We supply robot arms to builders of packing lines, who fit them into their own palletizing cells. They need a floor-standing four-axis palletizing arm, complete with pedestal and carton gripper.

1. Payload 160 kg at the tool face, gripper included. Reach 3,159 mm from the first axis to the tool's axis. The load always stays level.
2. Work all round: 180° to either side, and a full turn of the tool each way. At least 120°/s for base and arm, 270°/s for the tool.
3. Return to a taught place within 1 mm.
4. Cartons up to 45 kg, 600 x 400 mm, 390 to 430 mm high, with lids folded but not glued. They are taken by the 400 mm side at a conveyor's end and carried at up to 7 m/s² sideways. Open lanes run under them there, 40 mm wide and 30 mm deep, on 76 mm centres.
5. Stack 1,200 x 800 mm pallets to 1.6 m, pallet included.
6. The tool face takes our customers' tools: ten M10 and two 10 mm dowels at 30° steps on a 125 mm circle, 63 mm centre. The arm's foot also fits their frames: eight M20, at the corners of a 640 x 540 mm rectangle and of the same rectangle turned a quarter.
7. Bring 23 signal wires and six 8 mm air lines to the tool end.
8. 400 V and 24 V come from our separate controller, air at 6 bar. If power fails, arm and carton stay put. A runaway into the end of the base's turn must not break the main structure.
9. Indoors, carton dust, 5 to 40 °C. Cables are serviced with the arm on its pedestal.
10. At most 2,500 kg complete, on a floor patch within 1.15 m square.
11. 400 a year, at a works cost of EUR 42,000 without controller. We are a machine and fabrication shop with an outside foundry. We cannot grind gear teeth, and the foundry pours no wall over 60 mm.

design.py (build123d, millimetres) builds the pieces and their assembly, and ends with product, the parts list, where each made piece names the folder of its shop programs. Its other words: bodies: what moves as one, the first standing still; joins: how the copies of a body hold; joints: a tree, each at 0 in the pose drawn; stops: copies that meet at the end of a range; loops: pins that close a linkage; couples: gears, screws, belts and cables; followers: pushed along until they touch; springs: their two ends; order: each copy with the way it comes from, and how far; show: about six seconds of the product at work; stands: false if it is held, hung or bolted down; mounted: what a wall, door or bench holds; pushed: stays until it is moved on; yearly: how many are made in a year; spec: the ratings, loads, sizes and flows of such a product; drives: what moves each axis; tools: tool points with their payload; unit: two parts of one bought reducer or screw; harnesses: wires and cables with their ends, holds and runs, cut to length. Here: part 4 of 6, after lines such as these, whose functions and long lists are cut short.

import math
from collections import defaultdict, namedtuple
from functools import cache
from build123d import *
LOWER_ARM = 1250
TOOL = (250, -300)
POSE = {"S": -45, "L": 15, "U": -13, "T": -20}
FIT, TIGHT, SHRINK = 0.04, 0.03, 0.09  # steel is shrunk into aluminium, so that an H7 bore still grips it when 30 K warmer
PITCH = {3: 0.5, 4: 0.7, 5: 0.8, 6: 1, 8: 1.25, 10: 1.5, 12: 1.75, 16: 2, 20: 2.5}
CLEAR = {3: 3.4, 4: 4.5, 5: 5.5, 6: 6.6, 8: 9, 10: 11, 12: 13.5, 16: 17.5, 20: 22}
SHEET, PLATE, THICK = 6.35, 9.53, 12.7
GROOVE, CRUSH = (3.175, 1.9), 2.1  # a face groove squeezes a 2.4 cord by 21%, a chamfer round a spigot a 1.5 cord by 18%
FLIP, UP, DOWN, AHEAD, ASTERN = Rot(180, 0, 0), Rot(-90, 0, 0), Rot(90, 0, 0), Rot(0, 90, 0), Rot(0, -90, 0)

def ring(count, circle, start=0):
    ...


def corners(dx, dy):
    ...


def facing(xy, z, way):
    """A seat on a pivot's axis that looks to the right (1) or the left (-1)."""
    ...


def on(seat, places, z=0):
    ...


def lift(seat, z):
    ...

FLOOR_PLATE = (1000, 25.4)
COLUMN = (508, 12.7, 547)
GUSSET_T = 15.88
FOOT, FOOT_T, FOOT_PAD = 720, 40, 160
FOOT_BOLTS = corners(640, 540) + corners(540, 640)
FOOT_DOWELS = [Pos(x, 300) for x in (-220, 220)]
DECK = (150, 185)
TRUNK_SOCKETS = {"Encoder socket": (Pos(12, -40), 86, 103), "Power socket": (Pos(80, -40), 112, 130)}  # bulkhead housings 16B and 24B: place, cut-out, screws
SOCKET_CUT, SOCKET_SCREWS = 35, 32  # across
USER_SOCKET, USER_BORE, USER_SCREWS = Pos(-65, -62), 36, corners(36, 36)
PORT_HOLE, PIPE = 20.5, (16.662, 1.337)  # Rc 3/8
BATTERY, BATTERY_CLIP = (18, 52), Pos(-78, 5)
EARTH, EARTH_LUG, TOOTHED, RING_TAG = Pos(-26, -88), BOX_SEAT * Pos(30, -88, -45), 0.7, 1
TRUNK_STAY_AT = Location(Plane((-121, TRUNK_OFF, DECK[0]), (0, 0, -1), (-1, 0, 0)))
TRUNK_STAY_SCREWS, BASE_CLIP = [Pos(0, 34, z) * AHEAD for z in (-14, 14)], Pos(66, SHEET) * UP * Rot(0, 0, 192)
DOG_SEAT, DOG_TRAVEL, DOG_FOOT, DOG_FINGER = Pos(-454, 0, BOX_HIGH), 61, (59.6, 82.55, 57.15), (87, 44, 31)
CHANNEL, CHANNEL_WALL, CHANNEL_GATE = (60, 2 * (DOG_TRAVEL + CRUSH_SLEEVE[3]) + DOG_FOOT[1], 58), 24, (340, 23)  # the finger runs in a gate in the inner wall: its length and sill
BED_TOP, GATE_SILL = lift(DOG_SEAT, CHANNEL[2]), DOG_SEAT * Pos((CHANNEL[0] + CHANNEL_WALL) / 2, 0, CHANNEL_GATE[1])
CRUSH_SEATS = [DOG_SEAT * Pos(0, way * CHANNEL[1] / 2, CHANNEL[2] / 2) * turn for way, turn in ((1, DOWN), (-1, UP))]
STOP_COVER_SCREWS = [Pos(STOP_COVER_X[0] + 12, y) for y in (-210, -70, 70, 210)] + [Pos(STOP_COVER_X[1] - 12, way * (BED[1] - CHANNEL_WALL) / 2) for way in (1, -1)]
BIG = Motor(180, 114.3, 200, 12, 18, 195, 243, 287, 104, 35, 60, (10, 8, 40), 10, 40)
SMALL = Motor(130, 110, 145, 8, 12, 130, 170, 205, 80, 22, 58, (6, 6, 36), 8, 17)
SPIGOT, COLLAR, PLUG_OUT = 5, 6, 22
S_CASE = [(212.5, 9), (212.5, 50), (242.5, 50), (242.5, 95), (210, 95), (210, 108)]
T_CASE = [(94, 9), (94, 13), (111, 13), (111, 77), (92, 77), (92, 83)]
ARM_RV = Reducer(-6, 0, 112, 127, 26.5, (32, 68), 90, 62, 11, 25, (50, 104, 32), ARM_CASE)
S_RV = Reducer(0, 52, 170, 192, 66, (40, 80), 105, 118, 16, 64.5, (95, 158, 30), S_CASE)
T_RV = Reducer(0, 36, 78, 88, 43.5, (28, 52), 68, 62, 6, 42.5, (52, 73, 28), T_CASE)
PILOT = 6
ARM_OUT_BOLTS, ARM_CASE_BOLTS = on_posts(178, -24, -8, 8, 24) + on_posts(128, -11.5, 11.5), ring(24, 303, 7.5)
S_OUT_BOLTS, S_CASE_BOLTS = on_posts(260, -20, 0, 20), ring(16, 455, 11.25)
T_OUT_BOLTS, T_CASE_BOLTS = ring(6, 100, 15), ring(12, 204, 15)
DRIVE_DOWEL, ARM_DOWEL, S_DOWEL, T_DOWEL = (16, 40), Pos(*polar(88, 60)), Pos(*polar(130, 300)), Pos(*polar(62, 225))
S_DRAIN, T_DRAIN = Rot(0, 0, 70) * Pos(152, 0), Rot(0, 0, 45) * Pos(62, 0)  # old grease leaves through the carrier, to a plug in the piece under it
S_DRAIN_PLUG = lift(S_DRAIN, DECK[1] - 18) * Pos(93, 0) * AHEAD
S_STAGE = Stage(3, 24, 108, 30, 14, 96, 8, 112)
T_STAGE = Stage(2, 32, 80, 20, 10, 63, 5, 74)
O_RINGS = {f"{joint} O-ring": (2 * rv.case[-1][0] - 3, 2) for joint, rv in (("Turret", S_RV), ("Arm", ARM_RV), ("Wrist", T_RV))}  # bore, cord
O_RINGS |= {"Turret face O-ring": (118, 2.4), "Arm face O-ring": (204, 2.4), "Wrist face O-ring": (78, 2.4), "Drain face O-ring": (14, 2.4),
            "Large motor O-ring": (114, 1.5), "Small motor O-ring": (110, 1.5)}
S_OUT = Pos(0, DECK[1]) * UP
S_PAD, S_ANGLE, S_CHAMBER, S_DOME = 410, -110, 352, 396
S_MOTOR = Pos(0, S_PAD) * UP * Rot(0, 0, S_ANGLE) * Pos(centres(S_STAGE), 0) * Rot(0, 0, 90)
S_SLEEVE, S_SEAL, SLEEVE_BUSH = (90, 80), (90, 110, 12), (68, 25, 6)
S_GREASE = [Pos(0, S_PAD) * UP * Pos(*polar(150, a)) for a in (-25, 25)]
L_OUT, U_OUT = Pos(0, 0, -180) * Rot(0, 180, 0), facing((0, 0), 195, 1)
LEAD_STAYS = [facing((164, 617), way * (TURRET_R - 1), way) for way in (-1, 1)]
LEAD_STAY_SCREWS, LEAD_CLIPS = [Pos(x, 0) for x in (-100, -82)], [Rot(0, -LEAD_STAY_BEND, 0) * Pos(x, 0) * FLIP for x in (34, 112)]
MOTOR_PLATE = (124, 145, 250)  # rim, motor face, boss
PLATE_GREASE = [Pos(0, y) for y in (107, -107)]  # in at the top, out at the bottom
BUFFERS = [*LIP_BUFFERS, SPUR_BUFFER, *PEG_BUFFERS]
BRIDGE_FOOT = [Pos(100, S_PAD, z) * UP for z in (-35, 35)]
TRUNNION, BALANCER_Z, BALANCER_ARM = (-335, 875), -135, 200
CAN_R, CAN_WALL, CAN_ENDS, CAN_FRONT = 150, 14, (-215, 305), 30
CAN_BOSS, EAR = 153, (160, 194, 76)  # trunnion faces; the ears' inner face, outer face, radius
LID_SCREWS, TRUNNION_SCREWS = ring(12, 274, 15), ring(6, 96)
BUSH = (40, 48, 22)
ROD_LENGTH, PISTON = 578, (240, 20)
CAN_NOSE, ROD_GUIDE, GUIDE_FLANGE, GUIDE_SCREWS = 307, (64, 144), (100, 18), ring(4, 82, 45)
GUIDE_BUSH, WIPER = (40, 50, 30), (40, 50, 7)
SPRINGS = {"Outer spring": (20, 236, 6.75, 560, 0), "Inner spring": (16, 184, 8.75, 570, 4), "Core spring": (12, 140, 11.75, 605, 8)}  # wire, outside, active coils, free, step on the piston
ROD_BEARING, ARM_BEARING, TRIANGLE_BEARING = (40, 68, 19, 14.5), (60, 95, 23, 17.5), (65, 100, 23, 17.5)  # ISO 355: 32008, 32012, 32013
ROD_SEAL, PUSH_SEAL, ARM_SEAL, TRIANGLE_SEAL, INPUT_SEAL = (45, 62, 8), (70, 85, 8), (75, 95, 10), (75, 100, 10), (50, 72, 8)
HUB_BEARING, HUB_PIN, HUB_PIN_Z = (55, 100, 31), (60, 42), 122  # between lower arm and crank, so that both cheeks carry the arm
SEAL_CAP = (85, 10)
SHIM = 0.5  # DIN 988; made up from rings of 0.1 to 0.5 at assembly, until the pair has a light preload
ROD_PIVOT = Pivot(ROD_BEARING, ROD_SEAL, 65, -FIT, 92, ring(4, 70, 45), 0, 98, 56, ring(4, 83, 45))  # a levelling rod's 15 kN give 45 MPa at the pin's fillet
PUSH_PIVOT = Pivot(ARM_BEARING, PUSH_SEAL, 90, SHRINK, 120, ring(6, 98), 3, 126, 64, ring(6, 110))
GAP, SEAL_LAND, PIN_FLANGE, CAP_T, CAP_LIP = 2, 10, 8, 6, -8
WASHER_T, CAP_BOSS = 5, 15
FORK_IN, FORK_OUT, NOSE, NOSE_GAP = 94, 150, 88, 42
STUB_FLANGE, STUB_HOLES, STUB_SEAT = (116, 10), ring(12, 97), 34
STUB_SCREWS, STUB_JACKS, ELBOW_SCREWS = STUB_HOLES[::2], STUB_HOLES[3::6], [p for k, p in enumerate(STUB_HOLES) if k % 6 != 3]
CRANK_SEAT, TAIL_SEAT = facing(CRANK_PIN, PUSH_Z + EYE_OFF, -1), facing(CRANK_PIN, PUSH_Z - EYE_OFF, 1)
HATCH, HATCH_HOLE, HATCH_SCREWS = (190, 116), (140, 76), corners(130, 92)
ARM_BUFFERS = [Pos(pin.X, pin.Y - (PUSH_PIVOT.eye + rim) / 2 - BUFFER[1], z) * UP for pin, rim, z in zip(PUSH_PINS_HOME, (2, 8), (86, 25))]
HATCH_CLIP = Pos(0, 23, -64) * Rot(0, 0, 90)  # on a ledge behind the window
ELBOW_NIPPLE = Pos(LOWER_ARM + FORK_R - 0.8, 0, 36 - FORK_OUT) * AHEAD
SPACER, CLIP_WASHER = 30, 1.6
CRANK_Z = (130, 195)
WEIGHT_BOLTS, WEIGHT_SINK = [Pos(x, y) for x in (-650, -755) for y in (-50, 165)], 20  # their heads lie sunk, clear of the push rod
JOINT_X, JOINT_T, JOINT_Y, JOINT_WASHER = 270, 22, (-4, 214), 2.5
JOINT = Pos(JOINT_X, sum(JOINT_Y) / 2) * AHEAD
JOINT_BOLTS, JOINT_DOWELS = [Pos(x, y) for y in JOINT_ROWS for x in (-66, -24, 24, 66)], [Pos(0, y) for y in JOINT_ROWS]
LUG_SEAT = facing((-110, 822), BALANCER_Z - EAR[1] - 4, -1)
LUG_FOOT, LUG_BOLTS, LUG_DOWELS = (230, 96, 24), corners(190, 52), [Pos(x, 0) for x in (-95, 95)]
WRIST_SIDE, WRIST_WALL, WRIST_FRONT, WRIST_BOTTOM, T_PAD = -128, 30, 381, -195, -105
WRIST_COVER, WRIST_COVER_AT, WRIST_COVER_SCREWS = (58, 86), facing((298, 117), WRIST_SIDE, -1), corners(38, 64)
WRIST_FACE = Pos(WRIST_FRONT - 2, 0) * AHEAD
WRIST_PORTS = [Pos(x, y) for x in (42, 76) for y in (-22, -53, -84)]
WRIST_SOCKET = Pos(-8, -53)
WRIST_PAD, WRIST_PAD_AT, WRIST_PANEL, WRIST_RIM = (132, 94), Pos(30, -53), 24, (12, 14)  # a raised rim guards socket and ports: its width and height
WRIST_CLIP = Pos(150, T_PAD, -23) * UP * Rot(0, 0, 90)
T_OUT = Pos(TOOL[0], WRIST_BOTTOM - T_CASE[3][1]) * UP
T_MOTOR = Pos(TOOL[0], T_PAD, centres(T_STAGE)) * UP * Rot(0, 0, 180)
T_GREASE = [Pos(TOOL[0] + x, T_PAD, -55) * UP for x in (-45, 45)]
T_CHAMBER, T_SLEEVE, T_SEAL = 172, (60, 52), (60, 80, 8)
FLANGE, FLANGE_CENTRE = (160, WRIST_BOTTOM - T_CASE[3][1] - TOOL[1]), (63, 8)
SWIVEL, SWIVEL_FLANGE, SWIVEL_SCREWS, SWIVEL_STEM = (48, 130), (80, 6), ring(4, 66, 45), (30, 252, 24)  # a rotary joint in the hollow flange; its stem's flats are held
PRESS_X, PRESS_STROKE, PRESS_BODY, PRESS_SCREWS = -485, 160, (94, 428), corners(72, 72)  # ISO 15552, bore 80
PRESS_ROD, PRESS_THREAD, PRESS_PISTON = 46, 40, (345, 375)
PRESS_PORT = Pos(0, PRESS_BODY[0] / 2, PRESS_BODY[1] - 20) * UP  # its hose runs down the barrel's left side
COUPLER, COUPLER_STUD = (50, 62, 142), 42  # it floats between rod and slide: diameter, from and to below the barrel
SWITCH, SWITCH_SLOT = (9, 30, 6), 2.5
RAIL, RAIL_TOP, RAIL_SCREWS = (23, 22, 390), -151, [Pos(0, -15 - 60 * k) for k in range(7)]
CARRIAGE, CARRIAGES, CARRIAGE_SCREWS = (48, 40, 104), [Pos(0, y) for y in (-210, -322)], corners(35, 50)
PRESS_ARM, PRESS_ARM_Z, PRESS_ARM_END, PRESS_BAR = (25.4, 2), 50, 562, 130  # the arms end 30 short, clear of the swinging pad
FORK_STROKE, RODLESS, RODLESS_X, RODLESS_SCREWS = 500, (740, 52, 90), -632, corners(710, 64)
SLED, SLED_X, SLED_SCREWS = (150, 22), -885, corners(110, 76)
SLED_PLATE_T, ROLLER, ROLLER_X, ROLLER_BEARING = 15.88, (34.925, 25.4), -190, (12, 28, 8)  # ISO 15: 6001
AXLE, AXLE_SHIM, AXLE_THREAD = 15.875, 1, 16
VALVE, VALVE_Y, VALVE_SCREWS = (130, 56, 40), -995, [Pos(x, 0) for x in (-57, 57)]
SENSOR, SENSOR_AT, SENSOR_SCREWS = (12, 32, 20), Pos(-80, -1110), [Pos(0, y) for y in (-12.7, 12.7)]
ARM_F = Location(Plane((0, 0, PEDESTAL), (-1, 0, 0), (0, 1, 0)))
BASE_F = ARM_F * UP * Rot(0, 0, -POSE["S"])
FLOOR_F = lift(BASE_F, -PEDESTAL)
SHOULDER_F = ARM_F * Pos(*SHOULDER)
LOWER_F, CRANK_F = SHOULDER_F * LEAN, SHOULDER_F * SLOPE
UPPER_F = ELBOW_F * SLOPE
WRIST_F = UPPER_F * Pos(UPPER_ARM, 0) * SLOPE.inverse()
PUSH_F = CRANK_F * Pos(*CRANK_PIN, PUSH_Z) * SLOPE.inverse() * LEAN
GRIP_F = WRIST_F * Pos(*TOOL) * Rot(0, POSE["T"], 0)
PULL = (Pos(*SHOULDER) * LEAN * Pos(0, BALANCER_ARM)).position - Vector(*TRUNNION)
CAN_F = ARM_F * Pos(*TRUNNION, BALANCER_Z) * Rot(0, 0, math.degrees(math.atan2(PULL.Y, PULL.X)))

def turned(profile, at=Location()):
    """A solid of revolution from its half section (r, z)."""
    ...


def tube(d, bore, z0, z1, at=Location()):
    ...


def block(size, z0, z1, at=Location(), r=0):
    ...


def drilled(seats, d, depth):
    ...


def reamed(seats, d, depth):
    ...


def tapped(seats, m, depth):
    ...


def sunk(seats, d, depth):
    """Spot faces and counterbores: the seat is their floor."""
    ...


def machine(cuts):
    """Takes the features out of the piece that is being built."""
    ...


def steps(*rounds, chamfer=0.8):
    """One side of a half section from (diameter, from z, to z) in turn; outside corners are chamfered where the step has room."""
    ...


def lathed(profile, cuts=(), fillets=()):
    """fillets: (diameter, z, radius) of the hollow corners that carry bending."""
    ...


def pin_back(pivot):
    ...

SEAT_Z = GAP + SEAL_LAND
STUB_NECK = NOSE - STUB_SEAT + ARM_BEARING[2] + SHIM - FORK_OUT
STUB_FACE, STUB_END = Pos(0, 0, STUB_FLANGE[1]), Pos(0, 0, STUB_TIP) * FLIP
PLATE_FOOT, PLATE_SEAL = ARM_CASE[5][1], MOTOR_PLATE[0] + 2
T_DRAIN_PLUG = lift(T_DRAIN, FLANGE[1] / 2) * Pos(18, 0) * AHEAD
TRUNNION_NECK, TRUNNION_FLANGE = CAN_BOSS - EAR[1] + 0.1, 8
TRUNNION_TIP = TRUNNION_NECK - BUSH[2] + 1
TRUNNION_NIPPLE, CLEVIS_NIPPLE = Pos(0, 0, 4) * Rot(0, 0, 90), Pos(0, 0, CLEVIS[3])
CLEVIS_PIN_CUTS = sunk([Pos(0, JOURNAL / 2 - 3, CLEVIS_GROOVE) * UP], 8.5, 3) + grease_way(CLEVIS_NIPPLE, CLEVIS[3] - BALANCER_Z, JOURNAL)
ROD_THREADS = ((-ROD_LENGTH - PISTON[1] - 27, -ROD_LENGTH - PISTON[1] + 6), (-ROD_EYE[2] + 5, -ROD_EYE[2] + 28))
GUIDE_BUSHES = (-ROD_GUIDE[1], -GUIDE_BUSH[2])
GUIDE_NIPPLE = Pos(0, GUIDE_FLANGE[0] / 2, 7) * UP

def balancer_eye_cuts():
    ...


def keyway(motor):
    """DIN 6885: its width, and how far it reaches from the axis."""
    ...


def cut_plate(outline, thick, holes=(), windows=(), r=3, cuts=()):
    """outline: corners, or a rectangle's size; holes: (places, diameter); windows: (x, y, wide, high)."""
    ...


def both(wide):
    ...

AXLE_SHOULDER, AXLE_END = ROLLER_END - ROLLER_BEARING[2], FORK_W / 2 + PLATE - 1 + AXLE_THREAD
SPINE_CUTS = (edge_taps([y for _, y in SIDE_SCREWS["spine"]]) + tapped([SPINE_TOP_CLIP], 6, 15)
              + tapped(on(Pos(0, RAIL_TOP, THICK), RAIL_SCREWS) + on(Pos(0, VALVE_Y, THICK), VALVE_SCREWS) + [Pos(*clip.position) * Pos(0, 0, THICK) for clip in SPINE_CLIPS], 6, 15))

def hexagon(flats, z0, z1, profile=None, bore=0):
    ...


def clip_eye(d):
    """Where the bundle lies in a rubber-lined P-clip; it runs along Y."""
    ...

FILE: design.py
def make_reducer_crank(rv):
    """An eccentric shaft with its planet gear, which is drawn without teeth."""
    z0, z1 = rv.discs
    with BuildPart() as crank:
        add(tube(2 * rv.pin, 0, z0 - 4, rv.top + 2))
        add([tube(2 * rv.pin + 9, 0, z0 + 1, (z0 + z1) / 2, Pos(1.5, 0)), tube(2 * rv.pin + 9, 0, (z0 + z1) / 2, z1 - 1, Pos(-1.5, 0))])
        add(tube(2 * (rv.cranks - rv.sun) - 0.6, 0, rv.top + 2, rv.top + 12))
    return crank.part


def make_reducer_bearing(rv):
    high = rv.discs[0] - rv.case[0][1] - 6
    return lathed(steps((2 * rv.race, 0, high)) + steps((2 * rv.carrier + FIT, high, 0)))


def sun_top(out, motor_seat, motor):
    return motor_seat.position.Y - out.position.Y - motor.reach + 4


def make_hollow_input(rv, stage, top):
    """It runs in the carrier, between two collars."""
    z0, z1, collar = rv.discs[1] - 0.1, rv.top + 0.1, 2 * rv.bore + 3
    outside = steps((collar, z0 - 5, z0), (2 * rv.bore - 0.1, z0, z1), (collar, z1, z1 + 1.6), (2 * rv.sun, z1 + 1.6, top), chamfer=0.3)
    return lathed(outside + steps((stage.bore, top, z0 - 5), chamfer=0.5), hollow_input_cuts(stage, top))


def hollow_input_cuts(stage, top):
    return tapped(on(Pos(0, 0, top), ring(6, stage.circle)), stage.screw, 20)


def make_arm_reducer_input():
    """On the motor's shaft; z = 0 at the motor's flange."""
    wide, reach = keyway(BIG)
    with BuildPart() as gear:
        add(turned(steps((2 * ARM_RV.sun, -BIG.reach - 8, -COLLAR)) + steps((BIG.shaft + 0.02, -COLLAR, -BIG.reach - 1), (CLEAR[10], -BIG.reach - 1, -BIG.reach - 8), chamfer=0.3)))
        add(block((reach, wide), -BIG.reach, 0, Pos(reach / 2, 0)), mode=Mode.SUBTRACT)
    return gear.part


S_CARRIER_CUTS = tapped([p * FLIP for p in S_OUT_BOLTS], 20, 40) + reamed([S_DOWEL * FLIP], DRIVE_DOWEL[0], 22) + drilled([S_DRAIN * FLIP], 10, S_RV.discs[0])
T_CARRIER_CUTS = tapped([p * FLIP for p in T_OUT_BOLTS], 10, 21) + reamed([T_DOWEL * FLIP], 10, 12) + drilled([T_DRAIN * FLIP], 6.8, T_RV.discs[0])
ARM_CARRIER_CUTS = drilled(on(Pos(0, 0, ARM_RV.top), ARM_OUT_BOLTS), CLEAR[16], ARM_RV.top + PILOT + 1) + reamed([lift(ARM_DOWEL, -PILOT) * FLIP], DRIVE_DOWEL[0], 22)
S_SUN_TOP, T_SUN_TOP = sun_top(S_OUT, S_MOTOR, BIG), sun_top(T_OUT, T_MOTOR, SMALL)


def make_trunk_socket(name):
    """A heavy-duty bulkhead housing with its insert and locking lever."""
    _, long, screws_apart = TRUNK_SOCKETS[name]
    with BuildPart() as socket:
        add([block((44, screws_apart + 10), 0, 4, r=4), block((42, long + 4), 4, 28, r=5), block((SOCKET_CUT - 1, long - 2), -18, 0, r=5)])
        add([block((3, long - 24), 14, 24, Pos(x, 0)) for x in (-22.5, 22.5)])
        add(block((SOCKET_CUT, long - 4), 12, 28, r=3), mode=Mode.SUBTRACT)
        machine(drilled(on(Pos(0, 0, 4), corners(SOCKET_SCREWS, screws_apart)), CLEAR[4], 5))
    return socket.part


def make_user_socket():
    """A round 24-pole flange socket."""
    with BuildPart() as socket:
        add([block((46, 46), 0, 4, r=4), turned([(0, -24), (17, -24), (17, 20), (14, 20), (14, 8), (0, 8)])])
        machine(drilled(on(Pos(0, 0, 4), USER_SCREWS), CLEAR[4], 5))
    return socket.part


def make_socket_cap():
    return turned([(0, 20), (17, 20), (17, 10), (19.5, 10), (19.5, 24), (17, 26), (0, 26)])


def make_user_plug():
    with BuildPart() as plug:
        add([make_socket_cap(), turned([(0, 24), (15, 24), (15, 58), (11, 62), (0, 62)]), tube(18, 0, -28, 0, PLUG_OUTLET)])
    return plug.part


def make_port_elbow():
    with BuildPart() as elbow:
        add([make_port_plug(), tube(16, 0, 5, 33), tube(14, 0, -20, 0, ELBOW_OUTLET)])
        add([tube(8, 0, -8, 29), tube(6, 0, -20, 0, ELBOW_OUTLET)], mode=Mode.SUBTRACT)
    return elbow.part


def make_swivel_body():
    """z = 0 under the gripper's adapter."""
    (d, long), (flange, thick), stem = SWIVEL, SWIVEL_FLANGE, SWIVEL_STEM[0]
    return lathed(steps((flange, -thick, 0), (50 - 0.1, 0, 8), (d, 8, long)) + steps((stem + FIT, long, long - 10), (stem + 6, long - 10, 10), (0, 10, -thick)),
                  drilled(on(Location(), SWIVEL_SCREWS), CLEAR[5], thick + 1))


def make_swivel_stem():
    d, top, flats = SWIVEL_STEM
    neck = SWIVEL[1] - 10 - FIT
    with BuildPart() as stem:
        add(turned(steps((d + 6 - FIT, 10 + FIT, neck), (d, neck, top)) + steps((0, top, 10 + FIT))))
        add([block((d, d), top - 18, top, Pos(0, y)) for y in both(flats + d)], mode=Mode.SUBTRACT)
    return stem.part


def make_rod_coupler():
    """z = 0 at the press cylinder's front face."""
    d, near, far = COUPLER
    with BuildPart() as coupler:
        add(hexagon(30, -far, -near, steps((20, -far - COUPLER_STUD, 12 - far), (d, 12 - far, -near - 22)) + steps((0, -near - 22, -far - COUPLER_STUD))))
        add(tube(20, 0, -near - 28, -near), mode=Mode.SUBTRACT)
    return coupler.part


def make_cylinder_switch():
    return block(SWITCH, 0, SWITCH[2])


def make_air_port():
    """A bulkhead union: Rc 3/8 outside, and push-in for 8 mm tube inside."""
    return hexagon(24, 0, 12, [(4, -38), (7, -38), (7, -32), (10, -32), (10, 1), (4, 1)], PIPE[0])


def make_port_plug():
    return hexagon(19, 0, 5, [(0, -8), (PIPE[0] / 2, -8), (PIPE[0] / 2, 0), (0, 0)])


def make_tube_plug():
    side, wall = PRESS_ARM
    with BuildPart() as plug:
        add([block((side, side), 0, 3, r=2 * wall), block((side - 2 * wall,) * 2, -12, 0, r=wall)])
    return plug.part


def make_carton_sensor():
    return cut_plate(SENSOR[:2], SENSOR[2], [(SENSOR_SCREWS, 3.2)], r=2)


def make_port_nut():
    return hexagon(24, 0, 6, bore=20)

def make_presser_barrel():
    """z = 0 at the front face, the rod toward -z."""
    side, long = PRESS_BODY
    with BuildPart() as barrel:
        add([block((side, side), 0, 43, r=8), block((side - 6, side - 6), 43, long - 43, r=16), block((side, side), long - 43, long, r=8), tube(45, 0, -34, long + 4)])
        add([block((SWITCH[0], 2 * SWITCH_SLOT), 44, long - 44, Rot(0, 0, a) * Pos(0, side / 2 - 3)) for a in (0, 90, 180, 270)], mode=Mode.SUBTRACT)
        add([tube(80, 0, PRESS_PISTON[0] - PRESS_STROKE, PRESS_PISTON[1]), tube(25.1, 0, -34, PRESS_PISTON[0])], mode=Mode.SUBTRACT)
        machine(BARREL_CUTS + drilled(on(Pos(0, 0, long), PRESS_SCREWS), 15, 6) + drilled([PRESS_PORT], PIPE[0], 12))
    return barrel.part


def make_presser_piston():
    tip = -PRESS_ROD - PRESS_THREAD
    return lathed(steps((20, tip, -PRESS_ROD), (25, -PRESS_ROD, PRESS_PISTON[0]), (79.9, *PRESS_PISTON)) + steps((0, PRESS_PISTON[1], tip)))


def make_presser_rail():
    wide, high, long = RAIL
    with BuildPart() as rail:
        add(block((wide, long), 0, high, Pos(0, -long / 2)))
        add([block((6, long), 10, 15, Pos(x, -long / 2)) for x in both(wide)], mode=Mode.SUBTRACT)
        machine(sunk(on(Pos(0, 0, 13), RAIL_SCREWS), 11, 9) + drilled(on(Pos(0, 0, 13), RAIL_SCREWS), 7, 14))
    return rail.part


def make_presser_carriage():
    wide, high, long = CARRIAGE
    with BuildPart() as carriage:
        add(block((wide, long), 5.5, high))
        add(block((RAIL[0] + 0.1, long), 0, RAIL[1] + 0.05), mode=Mode.SUBTRACT)
        add([block((5.9, long), 10.05, 14.95, Pos(x, 0)) for x in both(RAIL[0])])
        machine(CARRIAGE_CUTS)
    return carriage.part


def make_fork_cylinder():
    """A guided rodless cylinder; z = 0 on the deck, the sled toward +z."""
    long, high, wide = RODLESS
    with BuildPart() as barrel:
        add(block((long, wide), 0, high))
        add([block((long - 80, 12), high - 18, high - 8, Pos(0, y)) for y in both(wide)], mode=Mode.SUBTRACT)
        add(block((long - 80, SWITCH[0]), 0, SWITCH_SLOT), mode=Mode.SUBTRACT)
        start = SLED_X - RODLESS_X - SLED[0] / 2
        add([block((16, wide), high, high + 12, Pos(x, 0)) for x in (start - 8, start + SLED[0] + FORK_STROKE + 8)])
        machine(RODLESS_CUTS)
    return barrel.part


def make_fork_sled():
    _, high, wide = RODLESS
    with BuildPart() as sled:
        add(block((SLED[0], wide + 24), high - 18, high + SLED[1]))
        add(block((SLED[0], wide + 0.1), 0, high + 0.05), mode=Mode.SUBTRACT)
        add([block((SLED[0], 11.9), high - 17.95, high - 8.05, Pos(0, y)) for y in both(wide)])
        machine(SLED_CUTS)
    return sled.part


def make_valve_block():
    with BuildPart() as valves:
        add([block(VALVE, 0, 14, r=3), *[block((44, VALVE[1]), 14, VALVE[2], Pos(x, 0), 3) for x in (-23, 23)]])
        machine(drilled(on(Pos(0, 0, 14), VALVE_SCREWS), CLEAR[6], 15))
    return valves.part


PLUG_OUTLET, ELBOW_OUTLET = Pos(0, 30, 48) * UP, Pos(0, 20, 24) * UP
BARREL_CUTS = tapped(on(FLIP, PRESS_SCREWS), 10, 17)
CARRIAGE_CUTS = tapped(on(Pos(0, 0, CARRIAGE[1]), CARRIAGE_SCREWS), 6, 12)
RODLESS_CUTS = tapped(on(FLIP, RODLESS_SCREWS), 8, 16)
SLED_CUTS = tapped(on(Pos(0, 0, RODLESS[1] + SLED[1]), SLED_SCREWS), 8, 15)


# ======== What is made and what is bought

BLUE, BLACK, STEEL, WHITE = "#1c62c4 paint", "black paint", "ground steel", "white paint"
IRON, ALLOY, C45, CRMO, S235, S355, AL6061 = "ductile iron", "aluminium A356", "steel C45", "alloy steel 42CrMo4", "mild steel S235", "structural steel S355", "aluminium 6061-T6"
MADE = {
    (S235, BLACK): ["Pedestal column", "Gusset", "Top plate", "Lead stay"],
    (S355, BLACK): ["Presser slide", "Presser tongue", "Presser rib", "Presser bar", "Presser link", "Presser hub", "Presser arm", "Presser bow", "Pad plate", "Pad ear",
                    "Sled plate", "Tine carrier"],
    (S235, "#55524c paint"): ["Floor plate"],
    (IRON, BLUE): ["Base", "Turret", "Lower arm", "Crank", "Push rod", "Levelling lug", "Balancer drum", "Balancer eye"],
    ("cast iron", BLUE): ["Counterweight"],
    (ALLOY, BLUE): ["Elbow housing", "Upper arm", "Triangle", "Wrist housing"],
    ("cast steel", BLUE): ["Rod eye"],
    (S355, BLUE): ["Rear rod tube", "Top rod tube", "Motor plate", "Balancer lid", "Eye cap", "Push cap"],
    (S235, BLUE): ["Connector plate", "Fieldbus cover", "Access cover", "Wrist cover", "Stop cover"],
    (S235, "zinc steel"): ["Cable bridge", "Swivel stay", "Trunk stay", "Crush sleeve"],
    (CRMO, BLUE): ["Rod pin", "Push pin", "Stub shaft", "Elbow shaft", "Trunnion pin"],
    (CRMO, "steel"): ["Clevis pin", "Hub pin"],
    (CRMO, "blackened steel"): ["Stop dog", "Roller axle"],
    (CRMO, "chrome"): ["Balancer rod"],
    (C45, "blackened steel"): ["Large end washer", "End washer", "Small end washer", "Rod guide", "Base sleeve", "Wrist sleeve", "Spring plate"],
    (C45, "#c9b77a zinc steel"): ["Tool flange"],
    (CRMO, "grey steel"): ["Turret pinion", "Turret gear", "Wrist pinion", "Wrist gear"],
    ("phosphor bronze", "bronze"): ["Bush"],
    ("spring steel", "blackened steel"): list(SPRINGS),
    ("FR4", "green"): ["Battery board"],
    (AL6061, "#cfa984 paint"): ["Gripper side plate"],
    (AL6061, "#4a2c1e paint"): ["Front cover"],
    (AL6061, "#9a9a8c paint"): ["Fork side plate", "Carton wall"],
    (AL6061, "aluminium"): ["Gripper adapter", "Gripper spine", "Cylinder shelf", "Shelf knee", "Fork deck"],
    ("aluminium 5052-H32", "#363c52 paint"): ["Rod guard"],
    (S355, "zinc steel"): ["Tine", "Tine roller"],
    ("acetal (POM)", "white plastic"): ["Sleeve bush"],
    ("foam", "white plastic"): ["Presser pad"],
}
PIECES = {name: {"folder": name.lower().replace(" ", "_"), "material": material, "finish": finish} for (material, finish), names in MADE.items() for name in names}


def point(at):
    return [round(v, 3) for v in at.position]


def heading(at, way=1):
    return [round(way * v, 6) for v in Plane(at).z_dir]


def threads(cuts):
    return [{"male": False, "d": c.d, "pitch": PITCH[c.d], "from": point(c.at), "to": point(lift(c.at, -c.depth))} for c in cuts if c.kind == "tap"]


def stud(m, z0, z1):
    return {"male": True, "d": m, "pitch": PITCH[m], "from": [0, 0, z0], "to": [0, 0, z1]}


def pipe_thread(male, z0, z1):
    return {"male": male, "d": PIPE[0], "pitch": PIPE[1], "from": [0, 0, z0], "to": [0, 0, z1]}


def buy(name, sold_as, material, finish, grams, **more):
    PIECES[name] = {"bought": sold_as, "material": material, "finish": finish, "grams": grams, **more}


PIECES["Balancer rod"]["threads"] = [stud(20, *ends) for ends in ROD_THREADS]
PIECES["Roller axle"]["threads"] = [stud(ROLLER_BEARING[0], way * AXLE_END, way * (AXLE_END - AXLE_THREAD)) for way in (1, -1)]
PIECES["Balancer eye"]["threads"] = threads(balancer_eye_cuts())
for size, motor, sold_as, grams in (("Large", BIG, "AC servo motor 400 V 9.5 kW, 30 N m at 3,000 rpm and 21 A, 4,500 rpm top, with 24 V brake and absolute encoder", (5200, 9500, 6200, 300, 2600, 600)),
                                    ("Small", SMALL, "AC servo motor 400 V 2.3 kW, 7.3 N m at 3,000 rpm and 5.1 A, 4,500 rpm top, with 24 V brake and absolute encoder", (2000, 3200, 1700, 150, 1100, 350))):
    buy(f"{size} motor frame", sold_as, "aluminium", BLACK, grams[0])
    buy(f"{size} motor stator", sold_as, "electrical steel and copper", "copper", grams[1])
    buy(f"{size} motor rotor", sold_as, "steel", STEEL, grams[2], threads=threads(tapped([Pos(0, 0, -motor.reach) * FLIP], motor.tip, 22)))
    buy(f"{size} motor bearing", sold_as, "bearing steel 100Cr6", STEEL, grams[3])
    buy(f"{size} motor brake", sold_as, "steel", "zinc steel", grams[4])
    buy(f"{size} motor encoder", sold_as, "aluminium", BLACK, grams[5])
for joint, sold_as, grams, cuts, sun in (
        ("Turret", "hollow two-stage cycloidal reducer, size 400, 33:1, 3,900 N m", (36000, 38000, 5200, 1300, 4200, 4200), S_CARRIER_CUTS, hollow_input_cuts(S_STAGE, S_SUN_TOP)),
        ("Arm", "two-stage cycloidal reducer, size 500, 192.75:1, 4,900 N m", (13000, 21000, 3200, 700, 1700, 600), [], []),
        ("Wrist", "hollow two-stage cycloidal reducer, size 50, 32:1, 490 N m", (7200, 4800, 800, 130, 450, 1100), T_CARRIER_CUTS, hollow_input_cuts(T_STAGE, T_SUN_TOP))):
    buy(f"{joint} reducer case", sold_as, "steel", BLUE, grams[0])
    buy(f"{joint} reducer carrier", sold_as, "steel", STEEL, grams[1], threads=threads(cuts))
    buy(f"{joint} reducer disc", sold_as, "bearing steel 100Cr6", "blackened steel", grams[2])
    buy(f"{joint} reducer eccentric", sold_as, "steel", STEEL, grams[3])
    buy(f"{joint} reducer bearing", sold_as, "bearing steel 100Cr6", "chrome", grams[4])
    buy(f"{joint} reducer input", sold_as, "steel", STEEL, grams[5], threads=threads(sun))
for joint, number, size, grams in (("Rod", 32008, ROD_BEARING, (89, 181)), ("Arm", 32012, ARM_BEARING, (200, 390)), ("Triangle", 32013, TRIANGLE_BEARING, (210, 420))):
    for part, weight in zip(("cup", "cone"), grams):
        buy(f"{joint} bearing {part}", f"taper roller bearing {number}, {size[0]} x {size[1]} x {size[2]}", "bearing steel 100Cr6", STEEL, weight)
for part, grams in (("outer", 380), ("inner", 620)):
    buy(f"Hub bearing {part}", "sealed spherical roller bearing 55 x 100 x 31, 127 kN static", "bearing steel 100Cr6", STEEL, grams)
for part, grams in (("outer", 16), ("inner", 6)):
    buy(f"Roller bearing {part}", "sealed ball bearing 6001 C3, 12 x 28 x 8, 2.4 kN static", "bearing steel 100Cr6", STEEL, grams)
for name, size in (("Rod", ROD_SEAL), ("Push", PUSH_SEAL), ("Arm", ARM_SEAL), ("Triangle", TRIANGLE_SEAL), ("Input", INPUT_SEAL), ("Turret", S_SEAL), ("Wrist", T_SEAL)):
    buy(f"{name} seal", f"rotary shaft seal {size[0]} x {size[1]} x {size[2]}, type A, fkm", "rubber FKM", "black rubber", round(0.7 * size[0]))
buy("Seal cap", "rubber-coated sealing cap 85 x 10, nbr", "rubber NBR", "black rubber", 55)
buy("Cap shim", "shim ring 55 x 68 x 0.5, steel, DIN 988", "steel", "steel", 5)
buy("Push shim", "shim ring 75 x 95 x 0.5, steel, DIN 988", "steel", "steel", 10)
buy("Stub shim", "shim ring 60 x 75 x 0.5, steel, DIN 988", "steel", "steel", 6)
buy("Axle shim", "shim ring 12 x 17 x 1, steel", "steel", "steel", 1)
buy("End shim", "shim ring 26 x 37 x 0.5, steel, DIN 988", "steel", "steel", 2)
buy("Guide bush", "bronze bush with graphite plugs 40 x 50 x 30", "bronze", "bronze", 165)
buy("Wiper", "steel-cased rod wiper 40 x 50 x 7, nbr", "rubber NBR", "black rubber", 12)
for name, size in O_RINGS.items():
    PIECES[name] = {"bought": f"ORING {size[0]}x{size[1]}", "material": "rubber NBR", "finish": "black rubber"}
CLIPS = {"Trunk clip": 40, "Arm clip": 31, "Branch clip": 21, "Battery clip": BATTERY[0], "Lead clip": 15, "Hose clip": 14, "Switch clip": 4}
for name, d in CLIPS.items():
    buy(name, f"padded steel harness clip for {d} mm, M6", "zinc steel", "zinc steel", 6 + d // 2)
PIECES |= {"Base bolt": {"bought": "ISO4017 M20x70", "finish": "zinc steel"}, "Base washer": {"bought": "ISO7089 M20"}, "Rod nut": {"bought": "ISO7040 M20"},
           "Dowel": {"bought": "ISO2338 10x20"}, "Base dowel": {"bought": "ISO2338 20x60"}, "Set screw": {"bought": "ISO4026 M8x20"},
           "Jam nut": {"bought": "ISO4035 M20x1.5"}, "Axle nut": {"bought": "ISO7040 M12"}, "Clip washer": {"bought": "ISO7089 M6"}, "Joint washer": {"bought": "ISO7089 M12"},
           "Drive dowel": {"bought": "ISO2338 16x40"}, "Grease plug": {"bought": "ISO4026 M8x8"}, "Drain plug": {"bought": "ISO4026 M12x12"}}
buy("Grease nipple", "grease nipple DIN 71412 A, M8", "steel", "zinc steel", 6, threads=[stud(8, 0, -6)])
buy("Buffer", "polyurethane stop buffer 48 x 34, stud M10", "rubber", "black rubber", 110, threads=[stud(10, 0, -16)])
buy("Spacer", "spacer sleeve 6.6 x 14 x 30", "aluminium", "aluminium", 10)
buy("Board post", "spacer sleeve 3.2 x 6 x 10", "PA6", "white plastic", 0.3)
buy("Battery", "lithium battery pack 3.6 V 3.6 Ah, with leads and plug", "lithium cell", "violet plastic", 28)
buy("Encoder socket", "heavy-duty bulkhead connector, size 16B, 40 poles, crimp insert, 10 A 250 V", "aluminium", "grey paint", 260)
buy("Power socket", "heavy-duty bulkhead connector, size 24B, earthed frame with crimp modules: three of 4 poles 40 A 830 V, one of 6 poles 16 A 500 V, a blank, one of 8 poles 16 A",
    "aluminium", "grey paint", 420)
SHELL_THREAD = stud(20, 10, 20) | {"d": 34, "pitch": 1.5}
buy("User socket", "round flange connector, 24 poles, shell 24", "aluminium", BLACK, 95, threads=[SHELL_THREAD])
buy("Socket cap", "screw cap for a round connector of shell 24", "aluminium", BLACK, 25, threads=[SHELL_THREAD | {"male": False}])
buy("User plug", "angled round plug, 24 poles, shell 24", "aluminium", BLACK, 105, threads=[SHELL_THREAD | {"male": False}])
buy("Port elbow", "push-in elbow fitting, R 3/8 to 8 mm tube", "brass", "nickel", 48, threads=[pipe_thread(True, 0, -8)])
for part, grams in (("body", 520), ("stem", 480)):
    buy(f"Swivel {part}", "flanged rotary joint with slip ring: one 8 mm air way for 10 bar, 12 circuits of 2 A", "aluminium", "aluminium", grams)
buy("Air port", "bulkhead push-in fitting, Rc 3/8 to 8 mm tube", "brass", "nickel", 70, threads=[pipe_thread(False, 12, 1), stud(20, 0, -32) | {"pitch": 1}])
buy("Port plug", "hexagon pipe plug R 3/8", "brass", "nickel", 26, threads=[pipe_thread(True, 0, -8)])
buy("Tube plug", "ribbed end plug for 1 inch square tube", "HDPE", "black plastic", 5)
buy("Shoulder screw", "shoulder screw 10 x 10, M8, ISO 7379, 12.9", "alloy steel 12.9", "blackened steel", 20, threads=[stud(8, -2.8, -13)])
buy("Toothed washer", "toothed lock washer M6, DIN 6797 A", "steel", "zinc steel", 0.3)
buy("Pivot bush", "wrapped composite bush 10 x 12 x 8", "steel strip with sintered bronze and PTFE lining", "tin-plated steel", 2)
buy("Grommet", "rubber grommet for a 40 mm hole, 40 x 32, 12.7 mm panel", "rubber", "black rubber", 13)
buy("Carton sensor", "diffuse photoelectric sensor 24 V 30 mA, PNP, with 3-pole socket", "PBT-GF30", "black plastic", 12)
buy("Port nut", "bulkhead lock nut M20 x 1", "brass", "nickel", 9, threads=[stud(20, 0, 6) | {"pitch": 1, "male": False}])
PRESSER = "ISO 15552 air cylinder 80 x 160 with a 140 stop tube, 3016 N at 6 bar"
GUIDE, FORKER = "profile rail 25, 390 long, with two long carriages of 32.7 kN", "rodless air cylinder 40 x 500, 754 N at 6 bar, with a ball guide for 7.5 kN and 400 N m"
buy("Presser barrel", PRESSER, "aluminium", WHITE, 3900, threads=[*threads(BARREL_CUTS), pipe_thread(False, 0, 0) | {"from": point(PRESS_PORT), "to": point(lift(PRESS_PORT, -12))}])
buy("Presser piston", PRESSER, "steel", "chrome", 1900, threads=[stud(20, -PRESS_ROD, -PRESS_ROD - PRESS_THREAD) | {"pitch": 1.5}])
buy("Presser rail", GUIDE, "steel", STEEL, 1250)
buy("Presser carriage", GUIDE, "steel", STEEL, 690, threads=threads(CARRIAGE_CUTS))
buy("Fork cylinder", FORKER, "aluminium", "aluminium", 6500, threads=threads(RODLESS_CUTS))
buy("Fork sled", FORKER, "aluminium", "aluminium", 1400, threads=threads(SLED_CUTS))
buy("Rod coupler", "self-aligning rod coupler M20 x 1.5, 2 mm and 4 degrees of float", "steel", "zinc steel", 900,
    threads=[stud(20, -COUPLER[1], -COUPLER[1] - 28) | {"pitch": 1.5, "male": False}, stud(20, -COUPLER[2], -COUPLER[2] - COUPLER_STUD) | {"pitch": 1.5}])
buy("Cylinder switch", "clip-in magnetic cylinder switch 24 V 10 mA, PNP, with slot clamp and lead", "PA6", "black plastic", 4)
buy("Valve block", "valve terminal: two detented double-solenoid 5/2 valves 24 V 1 W, check valves, regulator, flow controls, five M8 inputs, M12 socket", "aluminium", "grey paint", 620)


# ======== Where each copy goes, in the order of assembly
# Socket screws are of class 12.9. They, the shoulder screws, the set screw and the balancer's eye go in with thread locker,
# which also seals those that reach a grease room. In the aluminium castings M8 are tightened to 25 N m only, and M12, on washers, to 100 N m.
# Each gear chamber has a nipple, and a plug at its lowest place that is taken out while it is filled. The pivots' lip seals face outward, and let old grease out.

PLACES, BODIES, JOINS, HOLDS = defaultdict(list), {"base": []}, [], {}


def fit(piece, body, *places):
    """Places copies of a piece on a body, and gives their names."""
    names = [f"{piece}-{len(PLACES[piece]) + k + 1}" for k in range(len(places))]
    PLACES[piece] += places
    BODIES.setdefault(body, []).extend(names)
    return names


def newest(piece, count):
    return [f"{piece}-{len(PLACES[piece]) - count + k + 1}" for k in range(count)]


def last(piece):
    return newest(piece, 1)[0]


def step(names, seat, travel):
    """They come in along the seat's Z; a negative travel is from behind."""
    return [{"put": names, "from": heading(seat, math.copysign(1, travel)), "travel": abs(travel)}]


def put(piece, body, places, travel, pressed_in=None):
    places = places if isinstance(places, list) else [places]
    names = fit(piece, body, *places)
    if pressed_in:
        JOINS.extend([name, pressed_in, "press"] for name in names)
    return step(names, places[0], travel)


def group(name, built, seat, travel):
    return [{"group": name, "steps": [{"put": built[0]["put"]} if "put" in built[0] else built[0], *built[1:]]}, *step([f"@{name}"], seat, travel)]


def screws(m, length, body, places, travel=0):
    name = f"Screw M{m}x{length}"
    PIECES[name] = {"bought": f"ISO4762 M{m}x{length}", "finish": "blackened steel"}
    return put(name, body, places, travel or length + 2)


def weld(name, *others):
    JOINS.extend([name, other, "weld"] for other in others)  # MAG: butt welds on the levelling rods, fillet welds elsewhere


def clip(hold, piece, body, seat, spacer=False, length=12, path=None):
    foot = lift(seat, SPACER * spacer)
    order = (put("Spacer", body, seat, 20) if spacer else []) + ([{"put": fit(piece, body, foot), "path": path}] if path else put(piece, body, foot, 20))
    HOLDS[hold] = {"by": last(piece), "at": point(foot * clip_eye(CLIPS[piece])), "along": heading(foot * UP)}
    order += put("Clip washer", body, lift(foot, 2), 20) if spacer else []
    return order + screws(6, length, body, lift(foot, 2 + CLIP_WASHER * spacer))


def earth_screw(seat, length=12):
    """The ring tag lies between washer and head."""
    return put("Toothed washer", "base", seat, 15) + screws(6, length, "base", lift(seat, TOOTHED + RING_TAG))


def servo(axis, size, motor, body, seat, turn=0):
    names = [name for part in ("frame", "stator", "brake", "encoder") for name in fit(f"{size} motor {part}", body, seat)]
    names += fit(f"{size} motor bearing", body, lift(seat, 4), lift(seat, motor.frame - 20)) + fit(f"{size} motor rotor", f"{axis} rotor", seat * Rot(0, 0, turn))
    return step(names, seat, 100)


def reducer(joint, rv, case, out, case_body, carrier_body):
    """case and out are the same face."""
    names = fit(f"{joint} reducer case", case_body, case) + fit(f"{joint} reducer bearing", case_body, lift(out, rv.case[0][1] + 5), lift(out, rv.discs[1] + 1))
    names += fit(f"{joint} reducer carrier", carrier_body, out) + fit(f"{joint} reducer disc", carrier_body, lift(out, rv.discs[0]), lift(out, sum(rv.discs) / 2 + 1))
    return names + fit(f"{joint} reducer eccentric", carrier_body, *on(out, ring(3, 2 * rv.cranks, 60)))


def o_ring(joint, rv, out, body):
    return put(f"{joint} O-ring", body, lift(out, rv.case[-2][1] + 2.8), 80)


def hollow_drive(axis, joint, rv, stage, case, out, top, turn, case_body, carrier_body):
    """A hollow reducer with the centre gear on its input; turn sets a tooth toward the pinion."""
    sun, body = out * Rot(0, 0, turn), f"{axis} input"
    order = step(reducer(joint, rv, case, out, case_body, carrier_body) + fit(f"{joint} reducer input", body, sun), out, 100) + o_ring(joint, rv, out, case_body)
    order += put(f"{joint} gear", body, lift(sun, top), 30) + screws(stage.screw, 30 if stage.screw > 5 else 20, body, on(sun, ring(6, stage.circle), top + stage.web))
    return group(f"{axis} reducer", order, out, -200)


def face_o_ring(joint, body, seat, travel=20):
    return put(f"{joint} face O-ring", body, lift(seat, -GROOVE[1] / 2), travel)


def grease_ports(body, seats):
    return put("Grease nipple", body, seats[0], 20) + put("Grease plug", body, seats[1], 20)


def geared_motor(axis, joint, size, motor, stage, body, seat, turn):
    """The motor with its keyed pinion; turn is the way to the centre gear, where a gap stands."""
    turn += 180 / stage.pinion
    tip, rotor = lift(seat, -motor.reach - 1) * Rot(0, 0, turn), f"{axis} rotor"
    order = servo(axis, size, motor, body, seat, turn) + put(f"{size} motor O-ring", body, lift(seat, -0.3 * CRUSH), -70) + put(f"{joint} pinion", rotor, tip, -70)
    order += put("End washer" if motor is BIG else "Small end washer", rotor, tip * FLIP, 20) + screws(motor.tip, 20, rotor, lift(tip * FLIP, WASHER_T))
    return group(f"{axis} motor", order, seat, 800 if motor is BIG else 100) + screws(motor.screw, 35 if motor is BIG else 25, body, on(seat, ring(4, motor.circle, 45), motor.flange))


def arm_drive(axis, link, frame, face):
    """Reducer, motor plate and motor of axis 2 or 3, all from outside the cheek."""
    out = SHOULDER_F * face
    seat, rotor = lift(out, MOTOR_PLATE[1]), f"{axis} rotor"
    order = put("Drive dowel", link, lift(frame * face * ARM_DOWEL, -PILOT - DRIVE_DOWEL[1] / 2), 180, f"{link.capitalize()}-1")
    order += face_o_ring("Arm", link, lift(out, -PILOT), 160) + step(reducer("Arm", ARM_RV, out, frame * face, "turret", link), out, 160)
    order += screws(16, 120, link, on(frame * face, ARM_OUT_BOLTS, ARM_RV.top)) + o_ring("Arm", ARM_RV, out, "turret")
    order += put("Motor plate", "turret", out, 60) + put("Input seal", "turret", lift(out, PLATE_SEAL + INPUT_SEAL[2]) * FLIP, -30, last("Motor plate"))
    order += screws(12, 80, "turret", on(out, ARM_CASE_BOLTS, MOTOR_PLATE[0])) + grease_ports("turret", on(seat, PLATE_GREASE))
    motor = servo(axis, "Large", BIG, "turret", seat) + put("Arm reducer input", rotor, seat, -70) + screws(10, 25, rotor, lift(seat, -BIG.reach - 8) * FLIP)
    return order + group(f"{axis} motor", motor, seat, 100) + screws(BIG.screw, 35, "turret", on(seat, ring(4, BIG.circle, 45), BIG.flange))


Fittings = namedtuple("Fittings", "pivot pin bearing seal washer shim cap")
ROD_END = Fittings(ROD_PIVOT, "Rod pin", "Rod bearing", "Rod seal", "End washer", "Cap shim", "Eye cap")
PUSH_END = Fittings(PUSH_PIVOT, "Push pin", "Arm bearing", "Push seal", "Large end washer", "Push shim", "Push cap")


def eye_seal(kit, seat, eye_body, eye):
    return put(kit.seal, eye_body, lift(seat, GAP + 1 + kit.pivot.seal[2]) * FLIP, 20, eye)


def eye_cap(kit, far, body):
    """far is the outer end of the bearings."""
    cap = lift(far, -CAP_LIP)
    return put(kit.cap, body, cap, 20) + screws(6, 16, body, on(cap, kit.pivot.cap_screws, CAP_T)) + put("Grease nipple", body, lift(cap, CAP_BOSS), 10)


def eye_bearings(kit, seat, pin_body, eye_body):
    """Two taper roller bearings face to face: the end washer holds the cones, the cap and its shim set the cups."""
    near, far, cup, cone = lift(seat, SEAT_Z), lift(seat, SEAT_Z + 2 * kit.pivot.bearing[2]), f"{kit.bearing} cup", f"{kit.bearing} cone"
    order = step(fit(cup, eye_body, near) + fit(cone, pin_body, near), seat, 60)
    order += step(fit(cup, eye_body, far * FLIP) + fit(cone, pin_body, far * FLIP), seat, 35)
    JOINS.extend([name, last(kit.pin), "press"] for name in newest(cone, 2))
    order += put(kit.washer, pin_body, far, 20) + screws(10, 25 if kit.pivot.pilot else 20, pin_body, lift(far, WASHER_T), 36) + put(kit.shim, eye_body, far, 20)
    return order + eye_cap(kit, far, eye_body)


def rod_pivot(kit, seat, pin_body, eye_body, rod_frame, shrunk_in=None):
    """A pin that is shrunk in goes in chilled."""
    order = put(kit.pin, pin_body, seat, -kit.pivot.boss - kit.pivot.wide, shrunk_in) + screws(8, 25, pin_body, on(seat * pin_back(kit.pivot), kit.pivot.pin_screws))
    eye = Location(Plane(seat.position, Plane(rod_frame).x_dir, Plane(seat).z_dir))
    return order + eye_bearings(kit, eye, pin_body, eye_body)


def nose_bearings(frame, nose_body, fork_body, nose):
    order = []
    for way in (1, -1):
        seat = frame * facing((0, 0), way * (NOSE - STUB_SEAT), way)
        order += put("Seal cap", nose_body, lift(seat, -SEAL_CAP[1] - 1.5), 50, nose)
        order += step(fit("Arm bearing cup", nose_body, seat) + fit("Arm bearing cone", fork_body, seat), seat, 50)
        JOINS.append([last("Arm bearing cup"), nose, "press"])  # the cups turn against the load, and go into the warmed casting
        order += put("Arm seal", nose_body, lift(seat, STUB_SEAT - 0.2 - ARM_SEAL[2]), 20, nose)
    return order


def stub_shafts(frame, body, left="Stub shaft"):
    order = []
    for piece, way in zip(("Stub shaft", left), (1, -1)):
        seat, plain = frame * facing((0, 0), way * FORK_OUT, way), piece == "Stub shaft"
        order += put("Stub shim", body, lift(seat, STUB_NECK - SHIM), 110) + put(piece, body, seat, 110)
        order += screws(8, 25, body, on(seat * STUB_FACE, STUB_SCREWS if plain else ELBOW_SCREWS))
        order += put("Grease plug", body, seat * STUB_FACE, 20) if plain else put("Grease nipple", body, LOWER_F * ELBOW_NIPPLE, 20)
    return order


def levelling_rod(body, frame, length, seats, pin_bodies):
    """A tube butt-welded to two cast eyes, which are then bored in one set-up."""
    order = put(f"{body.capitalize()} tube", body, frame * AHEAD, 50)
    eyes = []
    for x, seat in zip((0, length), seats):
        eye = frame * Pos(x, 0) * Rot(0, 0, 180 * bool(x)) * (FLIP if heading(seat)[1] < 0 else Location())
        order += step(fit("Rod eye", body, eye), eye * ASTERN, 30)
        eyes.append(last("Rod eye"))
    weld(order[0]["put"][0], *eyes)
    order += [s for seat, eye in zip(seats, eyes) for s in eye_seal(ROD_END, seat, body, eye)]
    return group(body, order, frame * (AHEAD if length == LOWER_ARM else UP), 200) + [s for seat, pin_body in zip(seats, pin_bodies) for s in rod_pivot(ROD_END, seat, pin_body, body, frame)]


def cover(body, seat):
    return put("Access cover", body, seat, 20) + screws(6, 16, body, on(seat, HATCH_SCREWS, SHEET))


def hatch(hold, body, seat):
    """The clip is closed round the laid harness through the window; then the cover goes on."""
    return clip(hold, "Arm clip", body, seat * HATCH_CLIP) + cover(body, seat)


def air_ports(body, seats, wall, in_use=0):
    order = put("Air port", body, seats, 50) + put("Port nut", body, [lift(seat, -wall) * FLIP for seat in seats], 40)
    return order + put("Port plug", body, [lift(seat, 12) for seat in seats[in_use:]], 20)


def pedestal():
    floor = lift(FLOOR_F, FLOOR_PLATE[1])
    order = [{"put": fit("Floor plate", "base", FLOOR_F)}] + put("Pedestal column", "base", floor, 100)
    for k in range(4):
        rib = floor * Rot(0, 0, 45 + 90 * k) * Pos(COLUMN[0] / 2, GUSSET_T / 2) * DOWN
        order += step(fit("Gusset", "base", rib), rib * AHEAD, 100)
        weld(last("Gusset"), "Floor plate-1", "Pedestal column-1", "Top plate-1")
    weld("Pedestal column-1", "Floor plate-1", "Top plate-1")
    return order + put("Top plate", "base", lift(floor, COLUMN[2]), 100) + put("Base dowel", "base", on(BASE_F, FOOT_DOWELS, -20), 40, "Top plate-1")


def end_stop():
    seats, top = on(BASE_F, CRUSH_SEATS), BASE_F * BED_TOP
    order = step(fit("Crush sleeve", "base", *seats), top, 60) + [s for seat in seats for s in screws(10, 140, "base", lift(seat, -CHANNEL_WALL) * FLIP)]
    return order + put("Stop dog", "stop dog", BASE_F * DOG_SEAT, 60) + put("Stop cover", "base", top, 20) + screws(6, 16, "base", on(top, STOP_COVER_SCREWS, SHEET))


def axis_one():
    out, dome = ARM_F * S_OUT, ARM_F * Pos(0, S_PAD) * UP
    deck, stay = lift(BASE_F, DECK[1]), BASE_F * TRUNK_STAY_AT
    order = put("Turret", "turret", ARM_F, 0) + hollow_drive("S", "Turret", S_RV, S_STAGE, out, deck, S_SUN_TOP, S_ANGLE + POSE["S"], "turret", "base")
    order += screws(12, 65, "turret", [p * FLIP for p in on(out, S_CASE_BOLTS, S_CASE[2][1])])
    base = put("Base", "base", BASE_F, 0) + put("Base sleeve", "base", BASE_F, 60, "Base-1")
    base += step(fit("Trunk stay", "base", stay), stay * AHEAD, 40) + screws(6, 16, "base", [lift(seat, SHEET) for seat in on(stay, TRUNK_STAY_SCREWS)])
    base += face_o_ring("Turret", "base", deck) + face_o_ring("Drain", "base", deck * S_DRAIN) + put("Drive dowel", "base", lift(deck * S_DOWEL, -DRIVE_DOWEL[1] / 2), 30, "Base-1")
    order += group("base", base, BASE_F, -260) + screws(20, 70, "base", [p * FLIP for p in on(BASE_F, S_OUT_BOLTS, DECK[0])])
    order += put("Turret seal", "turret", lift(dome, -0.5) * FLIP, -30, "Turret-1")
    order += [s for mouth in (lift(BASE_F, DECK[0]) * FLIP, lift(BASE_F, S_PAD + 4)) for s in put("Sleeve bush", "base", mouth, 30, "Base sleeve-1")]
    order = group("axis 1", order, BASE_F, 100)
    for seat in on(BASE_F, FOOT_BOLTS, FOOT_T):
        order += put("Base washer", "base", seat, 20) + put("Base bolt", "base", lift(seat, 3), 80)
    order += grease_ports("turret", on(ARM_F, S_GREASE)) + put("Drain plug", "base", lift(BASE_F * S_DRAIN_PLUG, -1), 20)
    order += [s for seat in on(ARM_F, BUFFERS) for s in put("Buffer", "turret", seat, 18)] + end_stop()
    order += step(fit("Cable bridge", "turret", BRIDGE_F), dome, 60) + screws(8, 16, "turret", [lift(p, SHEET) for p in on(ARM_F, BRIDGE_FOOT)])
    order += [s for seat in on(ARM_F, LEAD_STAYS) for s in put("Lead stay", "turret", seat, 20) + screws(6, 16, "turret", on(seat, LEAD_STAY_SCREWS, SHEET))]
    return order + geared_motor("S", "Turret", "Large", BIG, S_STAGE, "turret", ARM_F * S_MOTOR, 90)


def balancer():
    nose, eye = CAN_F * Pos(CAN_NOSE, 0) * AHEAD, CAN_F * Pos(PULL.length, 0)
    rod, lid = eye * AHEAD, CAN_F * Pos(CAN_ENDS[0], 0) * ASTERN
    plate = lift(rod, -ROD_LENGTH)
    order = put("Balancer drum", "balancer", CAN_F, 0)
    for way in (1, -1):
        order += put("Bush", "balancer", CAN_F * facing((0, 0), way * (CAN_BOSS - BUSH[2]), way), 60, "Balancer drum-1")
    guide = put("Rod guide", "balancer", nose, 0) + [s for z, way in zip(GUIDE_BUSHES, (-60, 60)) for s in put("Guide bush", "balancer", lift(nose, z), way, "Rod guide-1")]
    guide += put("Wiper", "balancer", lift(nose, GUIDE_FLANGE[1] - WIPER[2]), 20, "Rod guide-1") + put("Grease nipple", "balancer", nose * GUIDE_NIPPLE, 20)
    order += group("rod guide", guide, nose, 160) + screws(6, 30, "balancer", on(nose, GUIDE_SCREWS, GUIDE_FLANGE[1]))
    for name, (*_, seat) in SPRINGS.items():
        order += put(name, "balancer", lift(plate, seat), -520)
    order += put("Balancer rod", "balancer rod", rod, -700) + put("Spring plate", "balancer rod", plate, -200) + put("Rod nut", "balancer rod", lift(plate, -PISTON[1]) * FLIP, 150)
    order += step(fit("Balancer eye", "balancer rod", eye), rod, 50) + put("Bush", "balancer rod", eye, 30, "Balancer eye-1") + put("Bush", "balancer rod", eye * FLIP, 30, "Balancer eye-1")
    order += put("Balancer lid", "balancer", lid, 30) + screws(8, 30, "balancer", on(lid, LID_SCREWS, 14))
    order = group("balancer", order, CAN_F * Rot(0, 0, 35) * UP, 400)
    for way in (1, -1):
        ear = ARM_F * facing(TRUNNION, BALANCER_Z + way * EAR[1], way)
        order += [{"put": fit("Trunnion pin", "turret", ear), "path": [heading(ear, 2 - TRUNNION_TIP), heading(ARM_F * DOWN, 160)]}]  # from below, past the crank
        order += screws(8, 25, "turret", on(ear, TRUNNION_SCREWS, TRUNNION_FLANGE)) + put("Grease nipple", "turret", ear * TRUNNION_NIPPLE, 20)
    pin = LOWER_F * Pos(0, BALANCER_ARM)
    from_above = [heading(pin, 110), heading(ARM_F * UP, 300), heading(pin, -110), heading(ARM_F * ASTERN, 900)]
    order += [{"put": fit("Clevis pin", "lower arm", pin), "path": from_above}] + put("Grease nipple", "lower arm", pin * CLEVIS_NIPPLE, 20)
    return order + put("Set screw", "lower arm", lift(pin * CLEVIS_PIN_CUTS[0].at, 20), 30)


def shoulder():
    seat = lift(CRANK_F, CRANK_Z[0])
    crank = put("Crank", "crank", CRANK_F, 0) + step(fit("Hub bearing outer", "crank", seat) + fit("Hub bearing inner", "lower arm", seat), seat, -40)
    JOINS.append(["Hub bearing outer-1", "Crank-1", "press"])
    links = put("Lower arm", "lower arm", LOWER_F, 0) + put("Buffer", "lower arm", on(LOWER_F, ARM_BUFFERS), 40)
    links += put("Hub pin", "lower arm", lift(LOWER_F, HUB_PIN_Z), 60, "Lower arm-1") + group("crank", crank, seat, 50)
    order = group("arm and crank", links, SHOULDER_F * Rot(0, 0, 30) * UP, 400)
    order += arm_drive("L", "lower arm", LOWER_F, L_OUT) + arm_drive("U", "crank", CRANK_F, U_OUT)
    order += put("Dowel", "turret", on(ARM_F * LUG_SEAT, LUG_DOWELS, -12), 20, "Turret-1") + step(fit("Levelling lug", "turret", ARM_F), ARM_F * LUG_SEAT, 40)
    return order + screws(12, 45, "turret", on(ARM_F * LUG_SEAT, LUG_BOLTS, LUG_FOOT[2]))

def upper_arm():
    body, joint = "upper arm", UPPER_F * JOINT
    order = put("Elbow housing", body, UPPER_F, 0) + put("Dowel", body, on(joint, JOINT_DOWELS, -12), 20, "Elbow housing-1")
    order += step(fit("Upper arm", body, UPPER_F), joint, 40) + put("Joint washer", body, on(joint, JOINT_BOLTS, JOINT_T), 20)
    order += screws(12, 50, body, on(joint, JOINT_BOLTS, JOINT_T + JOINT_WASHER))
    order += nose_bearings(UPPER_F, body, "lower arm", "Elbow housing-1") + nose_bearings(WRIST_F, body, "wrist", "Upper arm-1")
    order = group(body, order, LOWER_F * AHEAD, 250) + stub_shafts(LOWER_F * Pos(LOWER_ARM, 0), "lower arm", "Elbow shaft")
    seats = [CRANK_F * CRANK_SEAT, UPPER_F * TAIL_SEAT]
    rod = put("Push rod", "push rod", PUSH_F, 0) + [s for seat in seats for s in eye_seal(PUSH_END, seat, "push rod", "Push rod-1")]
    order += group("push rod", rod, PUSH_F * UP, 400) + rod_pivot(PUSH_END, seats[0], "crank", "push rod", PUSH_F, "Crank-1")
    return order + rod_pivot(PUSH_END, seats[1], body, "push rod", PUSH_F, "Elbow housing-1")


def counterweight():
    return put("Counterweight", "crank", CRANK_F, 50) + screws(20, 80, "crank", [p * FLIP for p in on(CRANK_F, WEIGHT_BOLTS, CRANK_Z[0] + WEIGHT_SINK)], 100)


def wrist():
    out, face, front = WRIST_F * T_OUT * Rot(0, 0, POSE["T"]), GRIP_F * UP, WRIST_F * WRIST_FACE
    order = put("Wrist housing", "wrist", WRIST_F, 0) + air_ports("wrist", on(front, WRIST_PORTS), WRIST_PANEL, 1)
    order += put("User socket", "wrist", front * WRIST_SOCKET, 40) + screws(4, 12, "wrist", on(front * WRIST_SOCKET, USER_SCREWS, 4))
    order += hollow_drive("T", "Wrist", T_RV, T_STAGE, WRIST_F * T_OUT, out, T_SUN_TOP, -90 - POSE["T"], "wrist", "flange")
    order += screws(8, 80, "wrist", [p * FLIP for p in on(WRIST_F * T_OUT, T_CASE_BOLTS, T_CASE[2][1])])
    flange = put("Tool flange", "flange", face, 0) + put("Wrist sleeve", "flange", face, 30, "Tool flange-1") + face_o_ring("Wrist", "flange", lift(face, FLANGE[1]), 200)
    flange += face_o_ring("Drain", "flange", lift(face * T_DRAIN, FLANGE[1])) + put("Grease plug", "flange", lift(face * T_DRAIN_PLUG, -0.5), 20)
    flange += put("Dowel", "flange", lift(face * T_DOWEL, FLANGE[1] - 10), 20, "Tool flange-1")
    order += group("flange", flange, face, -220) + screws(10, 35, "flange", [p * FLIP for p in on(face, T_OUT_BOLTS, 11)])
    order += put("Wrist seal", "wrist", WRIST_F * Pos(TOOL[0], T_PAD - 0.5) * DOWN, -30, "Wrist housing-1") + grease_ports("wrist", on(WRIST_F, T_GREASE))
    order += clip("wrist", "Arm clip", "wrist", WRIST_F * WRIST_CLIP, True, 45)
    order += geared_motor("T", "Wrist", "Small", SMALL, T_STAGE, "wrist", WRIST_F * T_MOTOR, -90)
    order += put("Wrist cover", "wrist", WRIST_F * WRIST_COVER_AT, 20) + screws(6, 16, "wrist", on(WRIST_F * WRIST_COVER_AT, WRIST_COVER_SCREWS, SHEET))
    return group("wrist", order, WRIST_F * AHEAD, 250) + stub_shafts(WRIST_F, "wrist")
